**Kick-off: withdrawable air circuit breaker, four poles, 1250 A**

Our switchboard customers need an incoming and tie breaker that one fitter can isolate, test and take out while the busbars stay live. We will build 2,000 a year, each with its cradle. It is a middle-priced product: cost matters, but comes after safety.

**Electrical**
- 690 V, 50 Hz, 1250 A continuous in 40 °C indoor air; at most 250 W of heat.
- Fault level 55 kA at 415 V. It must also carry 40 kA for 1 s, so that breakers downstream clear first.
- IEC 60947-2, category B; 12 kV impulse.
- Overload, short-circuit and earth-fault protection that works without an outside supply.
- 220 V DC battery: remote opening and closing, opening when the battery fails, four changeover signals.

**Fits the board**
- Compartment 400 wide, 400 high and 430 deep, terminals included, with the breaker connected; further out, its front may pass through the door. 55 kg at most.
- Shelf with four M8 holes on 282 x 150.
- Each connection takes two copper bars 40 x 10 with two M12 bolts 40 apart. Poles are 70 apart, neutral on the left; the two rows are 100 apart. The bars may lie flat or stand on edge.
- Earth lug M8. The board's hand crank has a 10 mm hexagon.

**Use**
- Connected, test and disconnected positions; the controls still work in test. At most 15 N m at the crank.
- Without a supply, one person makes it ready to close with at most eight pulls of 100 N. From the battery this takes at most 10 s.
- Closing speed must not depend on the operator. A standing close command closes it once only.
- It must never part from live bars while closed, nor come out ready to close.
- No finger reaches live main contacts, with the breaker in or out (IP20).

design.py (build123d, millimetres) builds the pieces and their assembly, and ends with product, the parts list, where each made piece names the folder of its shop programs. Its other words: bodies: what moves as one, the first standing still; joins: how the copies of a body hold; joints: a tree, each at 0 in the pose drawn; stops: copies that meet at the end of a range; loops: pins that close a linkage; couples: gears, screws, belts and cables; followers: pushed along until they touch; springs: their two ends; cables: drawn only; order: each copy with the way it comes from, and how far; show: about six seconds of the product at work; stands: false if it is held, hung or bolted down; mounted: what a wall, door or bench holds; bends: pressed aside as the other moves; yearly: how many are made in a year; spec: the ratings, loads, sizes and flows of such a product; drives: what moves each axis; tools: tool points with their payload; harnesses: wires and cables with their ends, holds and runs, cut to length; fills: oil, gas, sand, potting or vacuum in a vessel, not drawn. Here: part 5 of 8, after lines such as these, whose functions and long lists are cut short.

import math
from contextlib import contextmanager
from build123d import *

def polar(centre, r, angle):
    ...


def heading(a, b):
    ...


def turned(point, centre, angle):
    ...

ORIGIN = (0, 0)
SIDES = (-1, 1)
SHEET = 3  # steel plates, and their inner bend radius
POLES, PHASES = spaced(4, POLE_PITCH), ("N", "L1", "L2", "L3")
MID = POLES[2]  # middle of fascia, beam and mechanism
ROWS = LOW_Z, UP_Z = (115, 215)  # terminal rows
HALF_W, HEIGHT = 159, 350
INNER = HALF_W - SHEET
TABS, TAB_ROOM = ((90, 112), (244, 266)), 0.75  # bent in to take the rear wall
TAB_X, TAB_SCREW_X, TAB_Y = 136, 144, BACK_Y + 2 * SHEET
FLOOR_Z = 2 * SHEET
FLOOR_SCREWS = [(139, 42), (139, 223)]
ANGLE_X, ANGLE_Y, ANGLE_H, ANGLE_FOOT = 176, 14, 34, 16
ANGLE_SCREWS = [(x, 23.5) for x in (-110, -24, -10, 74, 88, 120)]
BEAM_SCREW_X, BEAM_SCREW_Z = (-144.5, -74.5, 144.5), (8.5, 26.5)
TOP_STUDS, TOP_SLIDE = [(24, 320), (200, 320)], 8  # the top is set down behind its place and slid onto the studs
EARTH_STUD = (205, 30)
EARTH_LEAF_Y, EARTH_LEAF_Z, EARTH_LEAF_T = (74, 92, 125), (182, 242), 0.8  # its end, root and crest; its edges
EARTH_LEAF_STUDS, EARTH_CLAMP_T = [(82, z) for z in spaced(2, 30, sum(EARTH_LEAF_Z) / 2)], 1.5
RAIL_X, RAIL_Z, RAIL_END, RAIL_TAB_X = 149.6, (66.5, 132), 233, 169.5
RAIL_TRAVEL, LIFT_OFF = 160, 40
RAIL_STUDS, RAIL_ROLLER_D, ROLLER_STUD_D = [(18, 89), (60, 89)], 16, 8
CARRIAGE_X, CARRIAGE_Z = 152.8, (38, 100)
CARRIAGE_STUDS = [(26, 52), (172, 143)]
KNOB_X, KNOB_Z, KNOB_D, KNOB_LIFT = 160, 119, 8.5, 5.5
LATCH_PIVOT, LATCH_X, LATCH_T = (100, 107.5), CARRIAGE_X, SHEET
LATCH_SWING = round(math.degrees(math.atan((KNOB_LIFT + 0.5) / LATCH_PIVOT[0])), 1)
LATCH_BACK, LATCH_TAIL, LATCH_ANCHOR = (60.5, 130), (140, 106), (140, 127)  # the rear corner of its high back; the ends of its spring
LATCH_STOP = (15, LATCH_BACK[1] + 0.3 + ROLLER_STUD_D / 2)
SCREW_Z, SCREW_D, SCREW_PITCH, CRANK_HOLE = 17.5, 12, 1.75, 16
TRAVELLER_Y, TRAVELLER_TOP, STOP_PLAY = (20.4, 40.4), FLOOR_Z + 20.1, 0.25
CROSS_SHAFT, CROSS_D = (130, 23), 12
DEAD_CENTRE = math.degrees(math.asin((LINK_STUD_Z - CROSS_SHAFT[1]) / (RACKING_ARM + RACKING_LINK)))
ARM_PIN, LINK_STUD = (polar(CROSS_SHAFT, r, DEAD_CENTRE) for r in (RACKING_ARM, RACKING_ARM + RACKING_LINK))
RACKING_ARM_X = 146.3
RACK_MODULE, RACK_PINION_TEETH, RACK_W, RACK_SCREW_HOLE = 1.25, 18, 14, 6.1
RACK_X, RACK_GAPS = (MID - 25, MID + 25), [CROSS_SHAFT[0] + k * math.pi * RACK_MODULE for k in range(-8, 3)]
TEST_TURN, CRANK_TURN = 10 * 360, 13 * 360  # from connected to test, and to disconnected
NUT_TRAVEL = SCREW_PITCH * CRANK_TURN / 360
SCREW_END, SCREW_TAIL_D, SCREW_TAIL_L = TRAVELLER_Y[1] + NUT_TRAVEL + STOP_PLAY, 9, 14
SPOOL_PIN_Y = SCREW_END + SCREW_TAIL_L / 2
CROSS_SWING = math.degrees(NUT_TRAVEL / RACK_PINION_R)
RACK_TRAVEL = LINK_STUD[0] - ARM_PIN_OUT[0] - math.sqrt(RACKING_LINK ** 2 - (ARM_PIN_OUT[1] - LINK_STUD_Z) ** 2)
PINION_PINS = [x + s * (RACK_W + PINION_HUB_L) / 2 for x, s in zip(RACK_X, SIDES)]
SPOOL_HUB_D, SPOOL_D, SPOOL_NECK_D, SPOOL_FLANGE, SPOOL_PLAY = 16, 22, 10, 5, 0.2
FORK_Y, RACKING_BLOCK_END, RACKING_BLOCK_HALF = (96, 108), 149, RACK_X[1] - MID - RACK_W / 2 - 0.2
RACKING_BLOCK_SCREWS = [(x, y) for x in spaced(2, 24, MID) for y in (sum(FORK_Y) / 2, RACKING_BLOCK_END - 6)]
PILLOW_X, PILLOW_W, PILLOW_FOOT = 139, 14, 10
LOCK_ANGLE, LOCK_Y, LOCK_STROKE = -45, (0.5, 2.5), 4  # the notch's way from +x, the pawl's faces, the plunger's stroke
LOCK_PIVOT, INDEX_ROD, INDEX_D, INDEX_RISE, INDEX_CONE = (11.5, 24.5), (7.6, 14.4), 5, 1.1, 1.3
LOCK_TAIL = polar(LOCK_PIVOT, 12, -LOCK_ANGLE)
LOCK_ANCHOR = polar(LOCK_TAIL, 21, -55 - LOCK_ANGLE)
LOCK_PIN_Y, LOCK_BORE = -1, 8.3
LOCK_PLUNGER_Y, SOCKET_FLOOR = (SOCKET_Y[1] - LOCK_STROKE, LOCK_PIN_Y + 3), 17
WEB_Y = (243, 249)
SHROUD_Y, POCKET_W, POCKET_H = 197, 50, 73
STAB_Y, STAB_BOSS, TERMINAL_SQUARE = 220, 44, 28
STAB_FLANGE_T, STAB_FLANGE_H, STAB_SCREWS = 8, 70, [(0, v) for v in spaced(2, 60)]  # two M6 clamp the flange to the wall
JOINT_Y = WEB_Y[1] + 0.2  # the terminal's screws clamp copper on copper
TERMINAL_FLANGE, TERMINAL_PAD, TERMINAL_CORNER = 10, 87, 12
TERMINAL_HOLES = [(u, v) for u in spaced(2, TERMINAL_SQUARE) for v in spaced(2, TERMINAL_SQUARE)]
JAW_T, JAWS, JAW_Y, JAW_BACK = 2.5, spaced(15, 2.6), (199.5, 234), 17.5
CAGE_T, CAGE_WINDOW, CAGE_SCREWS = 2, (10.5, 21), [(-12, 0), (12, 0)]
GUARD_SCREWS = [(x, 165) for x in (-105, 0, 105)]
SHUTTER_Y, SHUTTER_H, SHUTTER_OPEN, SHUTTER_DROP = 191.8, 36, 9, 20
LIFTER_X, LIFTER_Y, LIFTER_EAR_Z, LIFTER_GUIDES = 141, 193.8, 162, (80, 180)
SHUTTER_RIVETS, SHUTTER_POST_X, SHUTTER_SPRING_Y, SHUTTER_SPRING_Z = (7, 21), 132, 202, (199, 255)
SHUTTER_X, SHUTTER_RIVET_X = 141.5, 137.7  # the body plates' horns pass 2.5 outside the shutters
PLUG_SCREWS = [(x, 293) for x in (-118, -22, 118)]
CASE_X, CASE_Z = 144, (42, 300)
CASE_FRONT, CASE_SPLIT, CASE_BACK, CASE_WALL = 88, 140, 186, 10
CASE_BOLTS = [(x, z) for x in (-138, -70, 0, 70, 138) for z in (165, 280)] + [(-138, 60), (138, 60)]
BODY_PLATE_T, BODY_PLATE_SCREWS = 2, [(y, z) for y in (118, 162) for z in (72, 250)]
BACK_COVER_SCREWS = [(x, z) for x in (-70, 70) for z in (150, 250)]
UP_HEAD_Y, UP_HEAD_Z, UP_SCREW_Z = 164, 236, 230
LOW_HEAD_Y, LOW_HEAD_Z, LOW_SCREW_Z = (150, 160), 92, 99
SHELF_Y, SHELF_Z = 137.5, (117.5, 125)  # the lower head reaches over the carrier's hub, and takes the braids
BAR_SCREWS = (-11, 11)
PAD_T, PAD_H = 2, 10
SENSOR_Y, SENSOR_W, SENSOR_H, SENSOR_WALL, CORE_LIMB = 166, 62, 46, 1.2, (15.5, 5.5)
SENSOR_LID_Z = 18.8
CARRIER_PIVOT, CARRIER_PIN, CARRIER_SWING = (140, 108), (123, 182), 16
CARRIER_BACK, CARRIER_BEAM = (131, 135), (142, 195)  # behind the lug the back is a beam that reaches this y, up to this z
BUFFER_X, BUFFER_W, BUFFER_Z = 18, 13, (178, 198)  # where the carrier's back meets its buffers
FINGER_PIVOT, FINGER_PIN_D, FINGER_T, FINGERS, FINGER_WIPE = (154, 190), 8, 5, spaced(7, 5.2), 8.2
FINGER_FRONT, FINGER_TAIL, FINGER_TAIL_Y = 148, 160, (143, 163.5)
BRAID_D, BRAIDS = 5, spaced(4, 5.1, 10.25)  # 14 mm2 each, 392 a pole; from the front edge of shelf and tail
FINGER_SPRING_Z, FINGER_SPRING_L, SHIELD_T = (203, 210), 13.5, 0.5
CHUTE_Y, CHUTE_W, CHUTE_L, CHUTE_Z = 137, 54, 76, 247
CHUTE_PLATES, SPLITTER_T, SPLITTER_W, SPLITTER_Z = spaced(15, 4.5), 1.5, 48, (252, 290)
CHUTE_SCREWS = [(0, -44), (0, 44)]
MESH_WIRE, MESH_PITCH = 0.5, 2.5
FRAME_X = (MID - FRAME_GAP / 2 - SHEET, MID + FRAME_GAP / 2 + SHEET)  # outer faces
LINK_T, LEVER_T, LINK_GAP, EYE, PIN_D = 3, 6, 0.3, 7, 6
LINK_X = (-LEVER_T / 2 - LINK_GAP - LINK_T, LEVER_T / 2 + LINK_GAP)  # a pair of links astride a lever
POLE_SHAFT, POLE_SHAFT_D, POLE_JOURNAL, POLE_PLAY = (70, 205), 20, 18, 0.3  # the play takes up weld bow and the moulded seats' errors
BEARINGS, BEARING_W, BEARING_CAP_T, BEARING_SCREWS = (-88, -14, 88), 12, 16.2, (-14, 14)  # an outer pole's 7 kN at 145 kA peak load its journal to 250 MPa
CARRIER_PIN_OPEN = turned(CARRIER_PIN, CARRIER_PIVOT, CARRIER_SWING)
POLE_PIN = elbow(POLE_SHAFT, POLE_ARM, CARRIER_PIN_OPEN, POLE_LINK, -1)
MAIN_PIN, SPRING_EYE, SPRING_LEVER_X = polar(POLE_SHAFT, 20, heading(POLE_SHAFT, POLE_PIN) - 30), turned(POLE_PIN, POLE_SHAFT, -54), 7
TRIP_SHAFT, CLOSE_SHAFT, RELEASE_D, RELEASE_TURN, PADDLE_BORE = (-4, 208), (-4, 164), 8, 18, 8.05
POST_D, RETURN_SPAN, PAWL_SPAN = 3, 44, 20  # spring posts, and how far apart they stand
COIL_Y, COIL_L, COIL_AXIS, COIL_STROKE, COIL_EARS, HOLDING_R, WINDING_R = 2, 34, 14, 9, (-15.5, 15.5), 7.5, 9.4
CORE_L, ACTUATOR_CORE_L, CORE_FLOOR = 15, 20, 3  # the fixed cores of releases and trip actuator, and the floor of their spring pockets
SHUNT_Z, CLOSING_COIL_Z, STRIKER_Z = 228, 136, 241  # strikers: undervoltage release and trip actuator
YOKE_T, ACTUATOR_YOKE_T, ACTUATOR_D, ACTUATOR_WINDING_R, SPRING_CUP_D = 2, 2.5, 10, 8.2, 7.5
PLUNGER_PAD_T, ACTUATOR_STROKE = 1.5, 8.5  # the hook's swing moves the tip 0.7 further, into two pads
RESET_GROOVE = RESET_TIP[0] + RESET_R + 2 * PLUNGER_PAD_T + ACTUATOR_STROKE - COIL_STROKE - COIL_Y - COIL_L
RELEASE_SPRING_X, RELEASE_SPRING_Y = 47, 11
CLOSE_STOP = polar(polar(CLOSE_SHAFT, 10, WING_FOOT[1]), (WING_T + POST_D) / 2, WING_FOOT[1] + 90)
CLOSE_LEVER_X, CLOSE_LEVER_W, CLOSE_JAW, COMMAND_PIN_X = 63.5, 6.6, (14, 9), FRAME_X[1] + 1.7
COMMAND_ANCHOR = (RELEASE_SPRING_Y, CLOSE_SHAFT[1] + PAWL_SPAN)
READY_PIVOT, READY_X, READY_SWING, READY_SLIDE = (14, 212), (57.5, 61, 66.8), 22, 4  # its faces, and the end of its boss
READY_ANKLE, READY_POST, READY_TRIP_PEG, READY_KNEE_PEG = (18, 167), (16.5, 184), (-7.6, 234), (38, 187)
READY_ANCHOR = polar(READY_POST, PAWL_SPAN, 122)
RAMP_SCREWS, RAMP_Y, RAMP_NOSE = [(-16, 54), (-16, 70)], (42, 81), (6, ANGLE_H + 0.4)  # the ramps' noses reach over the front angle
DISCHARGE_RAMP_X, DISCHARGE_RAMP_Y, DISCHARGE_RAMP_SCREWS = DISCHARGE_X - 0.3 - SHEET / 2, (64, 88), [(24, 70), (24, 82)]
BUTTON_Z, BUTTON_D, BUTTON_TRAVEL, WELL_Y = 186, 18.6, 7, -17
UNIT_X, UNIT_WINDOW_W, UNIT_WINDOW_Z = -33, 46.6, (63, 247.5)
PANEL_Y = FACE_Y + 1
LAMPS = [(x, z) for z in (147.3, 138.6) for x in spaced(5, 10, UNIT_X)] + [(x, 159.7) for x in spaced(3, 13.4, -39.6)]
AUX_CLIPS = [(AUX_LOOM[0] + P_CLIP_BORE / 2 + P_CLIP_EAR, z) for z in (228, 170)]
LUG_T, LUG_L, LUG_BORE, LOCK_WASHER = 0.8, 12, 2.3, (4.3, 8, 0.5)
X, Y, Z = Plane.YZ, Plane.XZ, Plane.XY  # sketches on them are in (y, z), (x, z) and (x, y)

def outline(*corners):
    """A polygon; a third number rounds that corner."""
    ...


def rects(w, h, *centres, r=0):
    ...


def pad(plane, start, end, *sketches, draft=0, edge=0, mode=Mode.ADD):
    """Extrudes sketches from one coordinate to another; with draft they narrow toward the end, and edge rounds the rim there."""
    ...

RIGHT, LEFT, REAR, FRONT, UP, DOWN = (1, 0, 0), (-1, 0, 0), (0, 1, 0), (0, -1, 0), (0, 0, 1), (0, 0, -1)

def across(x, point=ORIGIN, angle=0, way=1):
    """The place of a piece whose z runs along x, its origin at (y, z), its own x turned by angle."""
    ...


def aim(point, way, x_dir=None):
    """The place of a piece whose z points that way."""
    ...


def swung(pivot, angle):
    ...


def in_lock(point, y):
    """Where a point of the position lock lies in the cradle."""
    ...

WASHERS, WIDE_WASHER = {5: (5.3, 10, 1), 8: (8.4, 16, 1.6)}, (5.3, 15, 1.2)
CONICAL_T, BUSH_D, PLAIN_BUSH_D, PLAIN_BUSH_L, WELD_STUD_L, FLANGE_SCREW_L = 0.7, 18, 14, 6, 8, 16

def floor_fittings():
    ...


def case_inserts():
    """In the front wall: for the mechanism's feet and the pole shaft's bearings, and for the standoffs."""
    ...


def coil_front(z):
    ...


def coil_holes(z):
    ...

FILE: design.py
def make_light_guide():
    behind = PANEL_Y + 2.8
    with BuildPart() as part:
        pad(Y, behind, behind + 1.2, outline((UNIT_X - 23, 135), (UNIT_X + 23, 135), (UNIT_X + 23, 151), (UNIT_X + 10, 151), (UNIT_X + 10, 163), (UNIT_X - 23, 163)))
        pad(Y, behind, PANEL_Y, rects(2.8, 1.4, *LAMPS))
    return part.part


# ---------------------------------------------------------------- where each copy lies, in the order of assembly
PLACES, BODIES, ORDER = {}, {"cradle": []}, [[]]
JOINS, JOINTS, STOPS, LOOPS, COUPLES, FOLLOWERS, SPRINGS, BENDS, CABLES = ([] for _ in range(9))
HANDS, DISCONNECTED = tuple(zip(SIDES, ("Left", "Right"))), {"lock plunger": LOCK_STROKE, "crank": CRANK_TURN}


def fit(piece, body, way, travel, *places, **how):
    """One step of assembly: copies of a piece come from that way, or along that path, to their places on a body. Gives their names."""
    known = PLACES.setdefault(piece, [])
    names = [f"{piece}-{len(known) + k + 1}" for k in range(len(places))]
    known.extend(places)
    BODIES.setdefault(body, []).extend(names)
    ORDER[-1].append({"put": list(names), **({"from": way, "travel": travel} if travel else {"path": way} if way else {}), **how})
    return names


def begin(piece, body, place=Location()):
    return fit(piece, body, None, 0, place)


@contextmanager
def unit(name, way, travel):
    """What is fitted inside is built aside, then goes in as one."""
    ORDER.append([])
    yield
    steps = ORDER.pop()
    ORDER[-1] += [{"group": name, "steps": steps}, {"put": ["@" + name], **({"from": way, "travel": travel} if travel else {"path": way})}]


def join(how, these, those):
    JOINS.extend([a, b, how] for a, b in zip(these, those * len(these)))


def hinge(name, on, x, pivot, low=None, high=None, **more):
    JOINTS.append({"name": name, "type": "hinge", "on": on, "moves": name, "at": (x, *pivot), "axis": RIGHT,
                   **({} if low is None else {"range": [low, high]}), **more})


def slide(name, on, at, axis, low, high, **more):
    JOINTS.append({"name": name, "type": "slide", "on": on, "moves": name, "at": at, "axis": axis, "range": [low, high], **more})


def stop(joint, at, one, other):
    STOPS.append({"joint": joint, "at": at, "between": [one[0], other[0]]})


def follow(joint, toward, own, other):
    FOLLOWERS.append({"joint": joint, "between": [own[0], *other], **({"toward": toward} if toward else {"pushed": True})})


def spring(piece, way, travel, one, start, other, end):
    name = fit(piece, one, way, travel, Plane(origin=start, z_dir=Vector(end) - Vector(start)).location)
    SPRINGS.append({"copy": name[0], "from": [one, start], "to": [other, end]})


def hook_spring(piece, way, travel, x, one, a, ra, other, b, rb):
    """A tension spring between two round posts that lie along x."""
    spring(piece, way, travel, one, (x, *polar(a, ra, heading(a, b))), other, (x, *polar(b, rb, heading(b, a))))


def clip(groove, body, way, axis, *points):
    return fit(f"Clip {groove}", body, way, groove + 6, *[aim(p, axis, tuple(-c for c in way)) for p in points])


def post(length, body, way, x, point, into):
    names = fit(f"Spring pin 3x{length}", body, way, length + 2, across(x, point))
    join("press", names, into)
    return names


def clinch(m, way, sheet, *points):
    """Self-clinching nuts, on the face of the sheet that looks that way."""
    join("press", fit(f"Clinch nut M{m}", "cradle", way, 5, *[aim(p, way) for p in points]), sheet)


def bond(x, point):
    """An earth lug, barrel up, on the right face at x of a tapped plate."""
    for piece, out in (("Earth lug", 0), ("Lock washer", LUG_T), ("Button screw M4x6", LUG_T + LOCK_WASHER[2])):
        fit(piece, "breaker", RIGHT, 10, across(x + out, point, 90))


def sheet_at(s, x, t):
    """Where a flat piece begins that lies from x to x + t on side s."""
    return x if s > 0 else -x - t


def fit_racking_screw(angle):
    """The screw with the lock ring on its head, and the pawl that holds it."""
    # The joint "crank" is this screw; the crank itself is a loose tool and is left out
    on_axis = lambda y: (MID, y, SCREW_Z)
    notch = (math.cos(math.radians(LOCK_ANGLE)), 0, math.sin(math.radians(LOCK_ANGLE)))
    with unit("racking screw", FRONT, 75):
        screw = begin("Racking screw", "crank", aim(on_axis(0), REAR))
        spring("Lock spring", FRONT, 30, "crank", on_axis(SOCKET_FLOOR), "lock plunger", on_axis(LOCK_PLUNGER_Y[1]))
        plunger = fit("Lock plunger", "lock plunger", FRONT, 20, aim(on_axis(0), REAR))
        lock_ring = fit("Lock ring", "lock plunger", FRONT, 20, aim(on_axis(0), REAR, notch))
        pin = fit("Spring pin 3x20", "lock plunger", RIGHT, 24, across(MID - 10, (LOCK_PIN_Y, SCREW_Z)))
        join("press", pin * 2, plunger + lock_ring)
    fit("Lock stud", "cradle", FRONT, 10, aim(in_lock(LOCK_PIVOT, ANGLE_Y), FRONT))
    fit("Button screw M4x8", "cradle", REAR, 12, aim(in_lock(LOCK_PIVOT, ANGLE_Y + SHEET), REAR))
    join("press", fit("Spring pin 3x20", "cradle", FRONT, 10, aim(in_lock(LOCK_ANCHOR, ANGLE_Y + SHEET), FRONT)), angle)
    pawl = fit("Lock pawl", "lock pawl", FRONT, 20, aim(in_lock(LOCK_PIVOT, LOCK_Y[1]), FRONT, notch))
    clip(4, "cradle", UP, FRONT, in_lock(LOCK_PIVOT, LOCK_Y[0] - 0.12))
    way, middle = heading(LOCK_ANCHOR, LOCK_TAIL), sum(LOCK_Y) / 2
    spring("Pawl spring", FRONT, 10, "cradle", in_lock(polar(LOCK_ANCHOR, POST_D / 2, way), middle), "lock pawl", in_lock(polar(LOCK_TAIL, -2.5, way), middle))
    JOINTS.append({"name": "crank", "type": "hinge", "on": "cradle", "moves": "crank", "at": on_axis(ANGLE_Y), "axis": FRONT, "range": [0, CRANK_TURN],
                   "after": {"lock plunger": LOCK_STROKE}})
    JOINTS.append({"name": "lock pawl", "type": "hinge", "on": "cradle", "moves": "lock pawl", "at": in_lock(LOCK_PIVOT, middle), "axis": FRONT, "range": [0, 7]})
    slide("lock plunger", "crank", on_axis(LOCK_PIN_Y), REAR, 0, LOCK_STROKE)
    follow("lock pawl", -1, pawl, ["Index rod-1", *lock_ring])
    for at in (0, LOCK_STROKE):
        stop("lock plunger", at, pin, screw)
    return screw


def fit_base():
    angle = begin("Front angle", "cradle")
    clinch(4, REAR, angle, *[(x, ANGLE_Y + SHEET, z) for x in BEAM_SCREW_X for z in BEAM_SCREW_Z])
    with unit("floor", REAR, 30):
        floor = begin("Floor", "cradle", Pos(0, 0, SHEET))
        clinch(4, UP, floor, *[(*p, FLOOR_Z) for p in ANGLE_SCREWS], *[(s * x, y, FLOOR_Z) for s in SIDES for x, y in FLOOR_SCREWS])
        clinch(4, DOWN, floor, *[(*p, SHEET) for p in floor_fittings()])
    fit("Sunk screw M4x8", "cradle", DOWN, 12, *[aim((*p, 0), DOWN) for p in ANGLE_SCREWS])
    fit("Interlock ramp", "cradle", UP, 10, Location())
    fit("Button screw M4x8", "cradle", UP, 12, *[Pos(x, y, FLOOR_Z + SHEET) for x, y in RAMP_SCREWS])
    join("press", fit("Screw bush", "cradle", FRONT, 12, aim((MID, ANGLE_Y, SCREW_Z), FRONT)), angle)
    screw = fit_racking_screw(angle)
    with unit("traveller", REAR, 60):
        traveller = begin("Traveller", "traveller", Pos(MID, 0, 0))
        racks = fit("Rack", "traveller", DOWN, 12, *[Pos(x, 0, 0) for x in RACK_X])
        for piece, z in (("Conical washer", TRAVELLER_TOP), ("Cap screw M6x20", TRAVELLER_TOP + CONICAL_T)):
            fit(piece, "traveller", UP, 25, *[Pos(x, sum(TRAVELLER_Y) / 2, z) for x in RACK_X])
    join("press", fit("Index rod", "traveller", FRONT, 50, aim(in_lock(INDEX_ROD, 0), REAR)), traveller)
    fit("Discharge ramp", "cradle", [(0, 16, 0), (0, 0, 25)], 0, Location())
    fit("Button screw M4x8", "cradle", UP, 20, *[Pos(x, y, FLOOR_Z + SHEET) for x, y in DISCHARGE_RAMP_SCREWS])
    far = fit("Thrust spool", "crank", REAR, SCREW_TAIL_L + 2, aim((MID, 0, SCREW_Z), REAR, UP))
    join("press", fit("Spring pin 4x16", "crank", UP, 20, Pos(MID, SPOOL_PIN_Y, SCREW_Z - SPOOL_HUB_D / 2)) * 2, screw + far)
    with unit("cross shaft", UP, 40):
        cross = begin("Cross shaft", "cross shaft", across(0, CROSS_SHAFT, -90))
        with unit("racking block", RIGHT, 145):
            block = begin("Racking block", "cradle", Pos(MID, 0, 0))
            for s in SIDES:
                join("press", fit("Wrapped bush", "cradle", (s, 0, 0), 18, across(MID + s * RACKING_BLOCK_HALF, CROSS_SHAFT, 0, -s)), block)
        for x, pin_x, s in zip(RACK_X, PINION_PINS, SIDES):
            pinion = fit("Rack pinion", "cross shaft", (s, 0, 0), 175, across(x - s * RACK_W / 2, CROSS_SHAFT, -90, s))
            pin = fit("Spring pin 4x18", "cross shaft", UP, 22, Pos(pin_x, CROSS_SHAFT[0], CROSS_SHAFT[1] - 9))
            join("press", pin * 2, cross + pinion)
        for s in SIDES:
            fit("Pillow block", "cradle", (s, 0, 0), 25, Pos(s * PILLOW_X, 0, 0))
            lever = fit("Racking arm", "cross shaft", (s, 0, 0), 8, across(sheet_at(s, RACKING_ARM_X, SHEET), CROSS_SHAFT, -90))
            join("weld", lever, cross)
            join("weld", fit("Arm pin", "cross shaft", (s, 0, 0), 8, across(s * (RACKING_ARM_X + SHEET), ARM_PIN, 0, s)), lever)
    fit("Button screw M5x10", "cradle", DOWN, 14, *[aim((*p, SHEET), DOWN) for p in RACKING_BLOCK_SCREWS])
    for s in SIDES:
        fit("Racking link", "racking links", (s, 0, 0), 8, across(sheet_at(s, RAIL_X, SHEET), ARM_PIN, DEAD_CENTRE))
    slide("traveller", "cradle", (MID, TRAVELLER_Y[0], SCREW_Z), REAR, 0, NUT_TRAVEL)
    hinge("cross shaft", "cradle", 0, CROSS_SHAFT, 0, CROSS_SWING)
    hinge("racking links", "cross shaft", RAIL_X + SHEET / 2, ARM_PIN, -CROSS_SWING - DEAD_CENTRE - 2, 0)
    slide("carriage", "cradle", (CARRIAGE_X, *CARRIAGE_STUDS[0]), FRONT, 0, RACK_TRAVEL)
    stop("traveller", 0, traveller, screw)
    stop("traveller", NUT_TRAVEL, traveller, far)
    COUPLES.append({"follows": "traveller", "drive": "crank", "ratio": SCREW_PITCH / 360, "between": traveller + screw})
    COUPLES.append({"follows": "cross shaft", "drive": "traveller", "ratio": CROSS_SWING / NUT_TRAVEL, "between": pinion + racks[1:]})
    LOOPS.append({"between": ["racking links", "carriage"], "at": (RAIL_X + SHEET / 2, *LINK_STUD), "axis": RIGHT})


def fit_rail(s, hand):
    inward, latch = (-s, 0, 0), f"{hand.lower()} latch"
    with unit(f"{hand.lower()} rail", DOWN, 20):
        rail = begin(f"{hand} rail", "rails")
        post(6, "rails", (s, 0, 0), sheet_at(s, RAIL_X, 6), LATCH_ANCHOR, rail)
        lever = fit(f"{hand} rail latch", latch, (s, 0, 0), 20, Location())
        join("press", fit("Latch pivot", latch, inward, 10, across(s * RAIL_X, LATCH_PIVOT, 0, s)), lever)
        hook_spring("Latch spring", (s, 0, 0), 10, s * (LATCH_X + LATCH_T / 2), "rails", LATCH_ANCHOR, POST_D / 2, latch, LATCH_TAIL, 2.5)
        pin = fit("Spring pin 3x10", latch, FRONT, 12, aim((s * KNOB_X, 4 + LATCH_T, KNOB_Z), FRONT))
        knob = fit("Knob", latch, FRONT, 12, aim((s * KNOB_X, 4, KNOB_Z), FRONT))
        join("press", lever, pin)
        join("glue", knob, pin)
        rollers = fit("Rail roller", "carriage", inward, 10, *[across(s * CARRIAGE_X, p, 0, -s) for p in RAIL_STUDS])  # they turn on their studs
    hinge(latch, "rails", s * LATCH_X, LATCH_PIVOT, -LATCH_SWING, 0, after=DISCONNECTED)
    stop(latch, -LATCH_SWING, knob, rail)
    if s > 0:
        stop("rails", 0, rail, rollers)
        stop("rails", RAIL_TRAVEL, rail, rollers[1:])


def fit_side(s, hand):
    inward, n = (-s, 0, 0), 1 + (s > 0)
    inside = lambda depth, points: [across(s * (INNER - depth), p, 0, -s) for p in points]
    with unit(f"{hand.lower()} side", (s, 0, 0), 60):
        plate = begin(f"{hand} side plate", "cradle")
        clinch(5, FRONT, plate, *[(s * TAB_SCREW_X, TAB_Y - SHEET, sum(z) / 2) for z in TABS])
        studs = fit("Guide stud", "cradle", inward, 10, *inside(0, CARRIAGE_STUDS))
        join("weld", studs + fit("Latch stop", "cradle", inward, 10, *inside(0, [LATCH_STOP])), plate)  # projection welds
        join("weld", fit("Weld stud", "cradle", inward, 25, *inside(0, TOP_STUDS + EARTH_LEAF_STUDS)), plate)
        leaf = aim((s * INNER, 0, sum(EARTH_LEAF_Z) / 2), inward, (0, 0, s))
        BENDS.append(fit("Earth contact", "cradle", inward, 12, leaf) + [f"Body plate-{n}"])
        fit("Earth clamp", "cradle", inward, 12, leaf * Pos(0, 0, EARTH_LEAF_T))
        for piece, under in (("Washer M5", 0), ("Nut M5", WASHERS[5][2])):
            fit(piece, "cradle", inward, 12, *inside(EARTH_LEAF_T + EARTH_CLAMP_T + under, EARTH_LEAF_STUDS))
        if s > 0:
            join("weld", fit("Earth stud", "cradle", RIGHT, 10, across(HALF_W, EARTH_STUD)), plate)
            fit("Washer M8", "cradle", RIGHT, 25, across(HALF_W + 0.8, EARTH_STUD))
            fit("Nut M8", "cradle", RIGHT, 25, across(HALF_W + 2.4, EARTH_STUD))
        with unit(f"{hand.lower()} carriage", inward, 35):
            carriage = begin("Carriage", "carriage", across(sheet_at(s, CARRIAGE_X, SHEET)))
            for piece, points in (("Roller stud", RAIL_STUDS), ("Guide stud", [LINK_STUD])):
                join("weld", fit(piece, "carriage", inward, 10, *inside(INNER - CARRIAGE_X, points)), carriage)
        clip(8, "cradle", UP, inward, *[(s * (INNER - 3.38), *p) for p in CARRIAGE_STUDS])
    clip(6, "carriage", DOWN, inward, *[(s * (CARRIAGE_X - 4.42), *p) for p in RAIL_STUDS])
    clip(8, "carriage", UP, inward, (s * (CARRIAGE_X - 3.38), *LINK_STUD))
    stop(f"{hand.lower()} latch", 0, [f"{hand} rail latch-1"], carriage)
    if s > 0:
        stop("carriage", 0, carriage, studs)
        stop("carriage", RACK_TRAVEL, carriage, studs)


def fit_cluster(x, z):
    with unit(f"cluster {x:g} {z}", FRONT, 60):
        begin("Stab", "cradle", Pos(x, 0, z))
        cage = fit("Cluster cage", "cradle", FRONT, 10, aim((x, STAB_Y, z), FRONT))
        fit("Cage screw", "cradle", FRONT, 12, *[aim((x + u, STAB_Y, z), FRONT) for u, _ in CAGE_SCREWS])
        for s, roll in ((1, 0), (-1, 180)):
            row = Pos(x, 0, z) * Rot(0, roll, 0)
            fit("Cluster finger", "cradle", [(0, 0, s * 3.25), (0, -25, 0)], 0, *[row * across(u, (JAW_Y[0], 0)) for u in JAWS])
            by_turns()
            comb = fit("Cluster spring", "cradle", FRONT, 40, row)
            join("snap", comb, cage)


def fit_rear_wall():
    cells = [(x, z) for x in POLES for z in ROWS]
    with unit("rear wall", REAR, 60):
        wall = begin("Rear wall", "cradle")
        guides = [aim((s * LIFTER_X, SHROUD_Y, z), FRONT) for s in SIDES for z in LIFTER_GUIDES]
        join("press", fit("Insert M3x6", "cradle", FRONT, 10, *guides), wall)
        for s in SIDES:
            post(12, "cradle", (s, 0, 0), sheet_at(s, SHUTTER_POST_X, 12), (SHUTTER_SPRING_Y, SHUTTER_SPRING_Z[0]), wall)
        for x, z in cells:
            fit_cluster(x, z)
        fit("Flange screw", "cradle", REAR, 30, *[aim((x + u, WEB_Y[1], z + v), REAR) for x, z in cells for u, v in STAB_SCREWS])
        fit("Rear terminal", "cradle", REAR, 20, *[Pos(x, JOINT_Y, z) for x, z in cells])
        for piece, y in (("Conical washer", JOINT_Y + TERMINAL_FLANGE), ("Cap screw M6x20", JOINT_Y + TERMINAL_FLANGE + CONICAL_T)):
            fit(piece, "cradle", REAR, TERMINAL_PAD + 22, *[aim((x + u, y, z + v), REAR) for x, z in cells for u, v in TERMINAL_HOLES])
        fit("Guard", "cradle", FRONT, 10, aim((0, SHROUD_Y, 0), FRONT))
        fit("Tapping screw 3.5x13", "cradle", FRONT, 16, *[aim((x, SHROUD_Y - 2, z), FRONT) for x, z in GUARD_SCREWS])
        with unit("shutters", FRONT, 20):
            lifters = fit("Shutter lifter", "shutters", None, 0, *[aim((s * LIFTER_X, LIFTER_Y + SHEET / 2, 0), (0, -s, 0), (s, 0, 0)) for s in SIDES])
            fit("Shutter", "shutters", FRONT, 10, *[aim((0, LIFTER_Y, z + SHUTTER_OPEN), FRONT) for z in ROWS])
            fit("Rivet 3x5", "shutters", FRONT, 10, *[aim((s * SHUTTER_RIVET_X, SHUTTER_Y, z + SHUTTER_OPEN + v), FRONT) for s in SIDES for z in ROWS for v in SHUTTER_RIVETS])
            join("press", fit("Spring pin 3x12", "shutters", REAR, 10, *[aim((s * LIFTER_X, LIFTER_Y, SHUTTER_SPRING_Z[1]), REAR) for s in SIDES]), lifters)
        screws = fit("Guide screw", "cradle", FRONT, 12, *guides)
        for s in SIDES:
            hook_spring("Shutter spring", (s, 0, 0), 25, s * LIFTER_X, "cradle", (SHUTTER_SPRING_Y, SHUTTER_SPRING_Z[0]), POST_D / 2,
                        "shutters", (SHUTTER_SPRING_Y, SHUTTER_SPRING_Z[1]), POST_D / 2)
    slide("shutters", "cradle", (LIFTER_X, LIFTER_Y, LIFTER_EAR_Z), DOWN, 0, SHUTTER_DROP)
    follow("shutters", 1, lifters, ["Body plate-1"])
    for at in (0, SHUTTER_DROP):
        stop("shutters", at, lifters, screws)


def fit_link_pin(body, x, point, clip_way):
    fit("Link pin", body, LEFT, 20, across(x, point))
    clip(5, body, clip_way, RIGHT, (x + 0.08 - LINK_X[0], *point))


def fit_pole(n, x):
    carrier, fingers, links = f"carrier {n}", f"fingers {n}", f"pole link {n}"
    tilt, seat = Pos(x, 0, 0) * swung(CARRIER_PIVOT, CARRIER_SWING), CARRIER_BACK[1] + SHIELD_T
    ahead, above = (0, *polar(ORIGIN, 1, 180 + CARRIER_SWING)), (0, *polar(ORIGIN, 1, 90 + CARRIER_SWING))
    leaning = lambda u, y, z: (x + u, *turned((y, z), CARRIER_PIVOT, CARRIER_SWING))
    with unit(f"fixed contact {n}", FRONT, 80):
        upper = begin("Upper conductor", "breaker", Pos(x, 0, UP_Z))
        fixed = fit("Fixed pad", "breaker", FRONT, 5, aim((x, UP_HEAD_Y, UP_Z), FRONT))
        horn = fit("Arc horn", "breaker", FRONT, 12, Pos(x, 0, 0))
        join("solder", fixed + horn, upper)  # silver brazed by induction
    with unit(f"moving contact {n}", FRONT, 80):
        begin("Lower conductor", "breaker", Pos(x, 0, LOW_Z))
        blades = fit("Finger", fingers, above, 10, *[tilt * across(u, FINGER_PIVOT) for u in FINGERS])
        by_turns()
        pads = fit("Moving pad", fingers, REAR, 8, *[tilt * swung(FINGER_PIVOT, -FINGER_WIPE) * aim((u, UP_HEAD_Y - 2 * PAD_T, UP_Z), REAR, UP) for u in FINGERS])
        by_turns()
        join("solder", pads, blades)  # silver brazed by induction
        for u in FINGERS:
            for v in BRAIDS:  # a finger's four are compacted into one block at each end, and resistance welded
                CABLES.append({"d": BRAID_D, "finish": "copper", "through": [["breaker", (x + u, SHELF_Y + v, SHELF_Z[1]), UP],
                                                                             [fingers, leaning(u, FINGER_TAIL_Y[0] + v, FINGER_TAIL), above]]})
            for z in FINGER_SPRING_Z:
                spring("Finger spring", ahead, 5, carrier, leaning(u, seat, z), fingers, leaning(u, seat + FINGER_SPRING_L, z))
        fit("Spring shield", carrier, ahead, 12, tilt)
        holder = fit("Carrier", carrier, ahead, 35, tilt)
        join("press", fit("Lug bush", carrier, RIGHT, 30, across(x, CARRIER_PIN_OPEN)), holder)
        join("press", fit("Pin 8x50", carrier, RIGHT, 55, tilt * across(-25, FINGER_PIVOT)), holder)
        fit("Pole link", links, FRONT, 20, *[across(x + u, CARRIER_PIN_OPEN, heading(CARRIER_PIN_OPEN, POLE_PIN)) for u in LINK_X])
        fit_link_pin(carrier, x, CARRIER_PIN_OPEN, FRONT)
        fit("Carrier pin", "breaker", RIGHT, 60, across(x, CARRIER_PIVOT))
        for s in SIDES:
            fit("Carrier washer", "breaker", (s, 0, 0), 10, across(x + sheet_at(s, 25.1, 2.6), CARRIER_PIVOT))
    fit("Sunk screw M5x20", "breaker", REAR, 25, *[aim((x + u, CASE_BACK, UP_SCREW_Z), REAR) for u in BAR_SCREWS])
    fit("Sunk screw M5x16", "breaker", REAR, 40, *[aim((x + u, SENSOR_Y, LOW_SCREW_Z), REAR) for u in BAR_SCREWS])
    with unit(f"sensor {n}", REAR, 50):
        place = aim((x, SENSOR_Y, LOW_Z), REAR)
        under = case = begin("Sensor case", "breaker", place)
        for core, winding in (("Sensor core", "Supply winding"), ("Measuring former", "Measuring winding")):
            with unit(f"{winding.lower()} {n}", REAR, 25):
                inside = begin(core, "breaker", place)
                coil = fit(winding, "breaker", None, 0, place, in_place="wound")
            join("glue", coil * 2, inside + under)  # varnish
            under = coil
        join("glue", fit("Sensor lid", "breaker", REAR, 6, place * Pos(0, 0, SENSOR_LID_Z)), case)
    hinge(carrier, "breaker", x, CARRIER_PIVOT, -CARRIER_SWING, 0)
    hinge(links, carrier, x, CARRIER_PIN_OPEN, -30, 30)
    hinge(fingers, carrier, x, leaning(0, *FINGER_PIVOT)[1:], 0, FINGER_WIPE + 0.5)
    follow(fingers, -1, pads[3:], fixed + horn)
    stop(fingers, 0, blades, holder)
    LOOPS.append({"between": [links, "pole shaft"], "at": (x, *POLE_PIN), "axis": RIGHT})


def fit_chute(n, x):
    place = Pos(x, CHUTE_Y, 0)
    standing = lambda v, s: aim((x, CHUTE_Y + v, SPLITTER_Z[0]), (0, -s, 0), (s, 0, 0))
    with unit(f"arc chute {n}", UP, 60):
        begin("Chute housing", "breaker", place)
        fit("Arc runner", "breaker", UP, 60, standing(CHUTE_PLATES[0], -1), standing(CHUTE_PLATES[-1], 1))
        fit("Splitter", "breaker", UP, 55, *[standing(v, SIDES[k % 2]) for k, v in enumerate(CHUTE_PLATES[1:-1])])
        fit("Chute filter", "breaker", UP, 16, place * Pos(0, 0, SPLITTER_Z[1]))
        with unit(f"chute lid {n}", UP, 16):
            lid = begin("Chute lid", "breaker", place)
            join("glue", fit("Chute mesh", "breaker", DOWN, 14, place * Pos(0, 0, CASE_Z[1] + 3 - 2 * MESH_WIRE)), lid)
    fit("Tapping screw 3.5x16", "breaker", UP, 20, *[place * Pos(u, v, CASE_Z[1] + 6) for u, v in CHUTE_SCREWS])


def fit_bearing_caps(*bearings):
    y, z = POLE_SHAFT
    fit("Bearing cap", "breaker", FRONT, 100, *[across(x, POLE_SHAFT, 180) for x in bearings])
    fit("Cap screw M5x40", "breaker", FRONT, 125, *[aim((x, y - BEARING_CAP_T, z + v), FRONT) for x in bearings for v in BEARING_SCREWS])

def fit_case():
    feet, bearings, standoffs = case_inserts()
    rear = begin("Rear case", "breaker")
    for n, x in enumerate(POLES, 1):
        fit_pole(n, x)
    with unit("front case", FRONT, 85):
        front = begin("Front case", "breaker")
        for n, x in enumerate(POLES, 1):
            buffers = fit("Opening buffer", "breaker", REAR, 50, *[across(x + s * BUFFER_X - BUFFER_W / 2) for s in SIDES])
            join("glue", buffers, front)
            stop(f"carrier {n}", 0, [f"Carrier-{n}"], buffers)
    for s in SIDES:
        for y, z in BODY_PLATE_SCREWS:
            join("press", fit("Insert M5x6", "breaker", (s, 0, 0), 10, across(s * CASE_X, (y, z), 0, s)), front if y < CASE_SPLIT else rear)
    fit("Case bush", "breaker", FRONT, 10, *[aim((x, CASE_FRONT, z), FRONT) for x, z in feet + bearings])
    join("press", fit("Insert M3x6", "breaker", FRONT, 10, *[aim((x, CASE_FRONT, z), FRONT) for x, z in standoffs + PLUG_SCREWS + AUX_CLIPS]), front)
    fit("Nut M4", "breaker", REAR, 14, *[aim((x, CASE_BACK - CASE_WALL, z), REAR, UP) for x, z in CASE_BOLTS])
    fit("Cap screw M4x90", "breaker", FRONT, 100, *[aim((x, CASE_FRONT + 5, z), FRONT) for x, z in CASE_BOLTS])
    fit("Back cover", "breaker", REAR, 30, aim((0, CASE_BACK + 1.5, 0), FRONT))
    fit("Tapping screw 2.9x9.5", "breaker", REAR, 12, *[aim((x, CASE_BACK + 1.5, z), REAR) for x, z in BACK_COVER_SCREWS])
    for n, x in enumerate(POLES, 1):
        fit_chute(n, x)
    fit("Bearing half", "breaker", FRONT, 30, *[across(x, POLE_SHAFT) for x in BEARINGS])
    with unit("pole shaft", FRONT, 30):
        pole_shaft = begin("Pole shaft", "pole shaft", across(0, POLE_SHAFT))
        levers = fit("Main lever", "pole shaft", RIGHT, 90, across(MID - LEVER_T / 2, POLE_SHAFT))
        levers += fit("Pole lever", "pole shaft", LEFT, 130, across(SPRING_LEVER_X, POLE_SHAFT, heading(POLE_SHAFT, SPRING_EYE)))
        for x in (POLES[3], POLES[1], POLES[0]):
            levers += fit("Pole lever", "pole shaft", RIGHT if x > 0 else LEFT, 90, across(x - LEVER_T / 2, POLE_SHAFT, heading(POLE_SHAFT, POLE_PIN)))
        join("weld", levers, pole_shaft)  # fillet welds
    fit_bearing_caps(*BEARINGS[::2])
    for x in POLES:
        fit_link_pin("pole shaft", x, POLE_PIN, FRONT)


def fit_coil(name, x, z, face, striker=False, latching=False):
    """A release on the plate at its side face; a striker is turned end for end, and drawn held in, a latching one by its magnet."""
    kind, core_end = ("Actuator", ACTUATOR_CORE_L) if latching else ("Coil", CORE_L)
    place = aim((x, COIL_Y + COIL_L, z), FRONT, UP) if striker else aim((x, coil_front(z), z), REAR, UP)
    back, out, shift = (FRONT if striker else REAR), (-face, 0, 0), -COIL_STROKE * striker
    stroke, groove = (ACTUATOR_STROKE, shift - RESET_GROOVE) if latching else (COIL_STROKE, shift - PLUNGER_PAD_T)
    on_axis = lambda along: tuple((place * Pos(0, 0, along)).position)
    with unit(name, out, 30):
        frame = begin(f"{kind} yoke", "breaker", place)
        with unit(name + " winding", out, 25):
            spool = begin(f"{kind} bobbin", "breaker", place)
            inner = fit(f"{kind} winding", "breaker", None, 0, place, in_place="wound")
            join("glue", inner, spool)  # varnish
            if latching:
                core = fit("Actuator core", "breaker", REAR, 15, place)
                magnet = fit("Holding magnet", "breaker", REAR, 10, place * Pos(0, 0, ACTUATOR_YOKE_T))
                join("glue", spool + magnet, core)
            elif z != CLOSING_COIL_Z:
                join("glue", fit("Holding winding", "breaker", None, 0, place, in_place="wound"), inner)
        if latching:
            cup = fit("Spring cup", "breaker", REAR, 10, place)
            join("press", cup, frame)
            join("glue", magnet + cup, frame + core)
        else:
            core = fit("Coil core", "breaker", back, 38, place)
            join("press", core, frame)
        spring("Actuator spring" if latching else "Striker spring" if striker else "Plunger spring", back, 32,
               "breaker", on_axis(CORE_FLOOR), name, on_axis(core_end + COIL_STROKE + shift))
        plunger = fit(f"{kind} plunger", name, back, 55, place * Pos(0, 0, shift))
        pads = [fit("Plunger pad", name, tuple(-c for c in back), 12, place * Pos(0, 0, groove + k * PLUNGER_PAD_T))[0] for k in range(latching, -1, -1)]
        join("press", pads, plunger)
        clip(2.3, name, out, back, on_axis(groove - 0.62))
    screw, t = ("Pan screw M3x8", ACTUATOR_YOKE_T) if latching else ("Pan screw M3x5", YOKE_T)
    fit(screw, "breaker", out, 10, *[aim((x + face * (COIL_AXIS - t), *p), out) for p in coil_holes(z)])
    button = "close button" if z == CLOSING_COIL_Z else "open button"
    slide(name, "breaker", on_axis(COIL_L), FRONT, 0, stroke, after={button: BUTTON_TRAVEL})
    stop(name, 0 if striker else COIL_STROKE, plunger, core)
    stop(name, stroke if striker else 0, pads, ["Pin 4x24-1"] if latching else frame)
    if latching:
        BENDS.append([pads[0], "Pin 4x24-1"])
    return plunger


def cross_pins(body, centre, length, spindle, *places):
    pins = fit(f"Spring pin 3x{length}", body, FRONT, 30, *[aim((x, centre[0] - min(6, length / 2), centre[1]), REAR) for x in places])
    join("press", pins, spindle)
    return pins


def fit_paddle(body, centre, x, angle, spindle, way, piece="Paddle"):
    lever = fit(piece, body, way, 130, across(x, centre, angle))
    join("press", cross_pins(body, centre, 12, spindle, x), lever)
    return lever


def fit_ready_bar(right, close):
    """With the command shaft, on the right plate."""
    r, boss, plate = POST_D / 2, READY_X[2], FRAME_X[1]
    home = post(12, "breaker", LEFT, plate - 12, CLOSE_STOP, right)
    command = fit("Command shaft", "command shaft", RIGHT, 20, across(0, CLOSE_SHAFT))
    lever = fit_paddle("command shaft", CLOSE_SHAFT, CLOSE_LEVER_X, 0, command, LEFT, "Close lever")
    cross_pins("command shaft", CLOSE_SHAFT, 24, command, COMMAND_PIN_X)
    post(10, "breaker", RIGHT, plate - SHEET, COMMAND_ANCHOR, right)
    hook_spring("Pawl spring", RIGHT, 12, COMMAND_PIN_X, "breaker", COMMAND_ANCHOR, r, "command shaft", (RELEASE_SPRING_Y, CLOSE_SHAFT[1]), r)
    post(10, "breaker", LEFT, plate - 10, READY_ANCHOR, right)
    hook_spring("Pawl spring", LEFT, 20, boss - 3, "breaker", READY_ANCHOR, r, "ready bar", READY_POST, r)
    with unit("ready bar", LEFT, 30):
        bar = begin("Ready bar", "ready bar", across(0, READY_PIVOT))
        join("press", fit("Insert M3x4", "ready bar", RIGHT, 8, across(boss, READY_PIVOT)), bar)
    guide = fit("Guide screw", "ready bar", RIGHT, 10, across(boss, READY_PIVOT))
    hinge("command shaft", "breaker", plate, CLOSE_SHAFT, -RELEASE_TURN - 3, 0)
    JOINTS.append({"name": "ready bar", "type": "turn-slide", "on": "breaker", "moves": "ready bar", "at": (plate - SHEET / 2, *READY_PIVOT), "axis": DOWN, "about": RIGHT,
                   "range": {"slide": [0, READY_SLIDE], "turn": [0, READY_SWING]}})
    follow("ready bar.turn", -1, bar, ["Paddle-1", "Short link-1", "Long link-2"])
    follow("ready bar.slide", -1, bar, lever)
    follow("close shaft", 1, close, [*bar, "Discharge lever-1", "Closing latch-1"])
    for at in (0, READY_SLIDE):
        stop("ready bar.slide", at, guide, right)
    stop("ready bar.turn", READY_SWING, bar, ["Hook shaft-1"])
    stop("command shaft", 0, lever, home)
    stop("close shaft", 0, close, home)


def fit_ball_bearing(x, way, plate):
    join("glue", fit("Outer ring", "breaker", way, 10, across(x, TRIP_SHAFT)), plate)
    fit("Inner ring", "trip shaft", way, 10, across(x, TRIP_SHAFT))
    with_last_step()
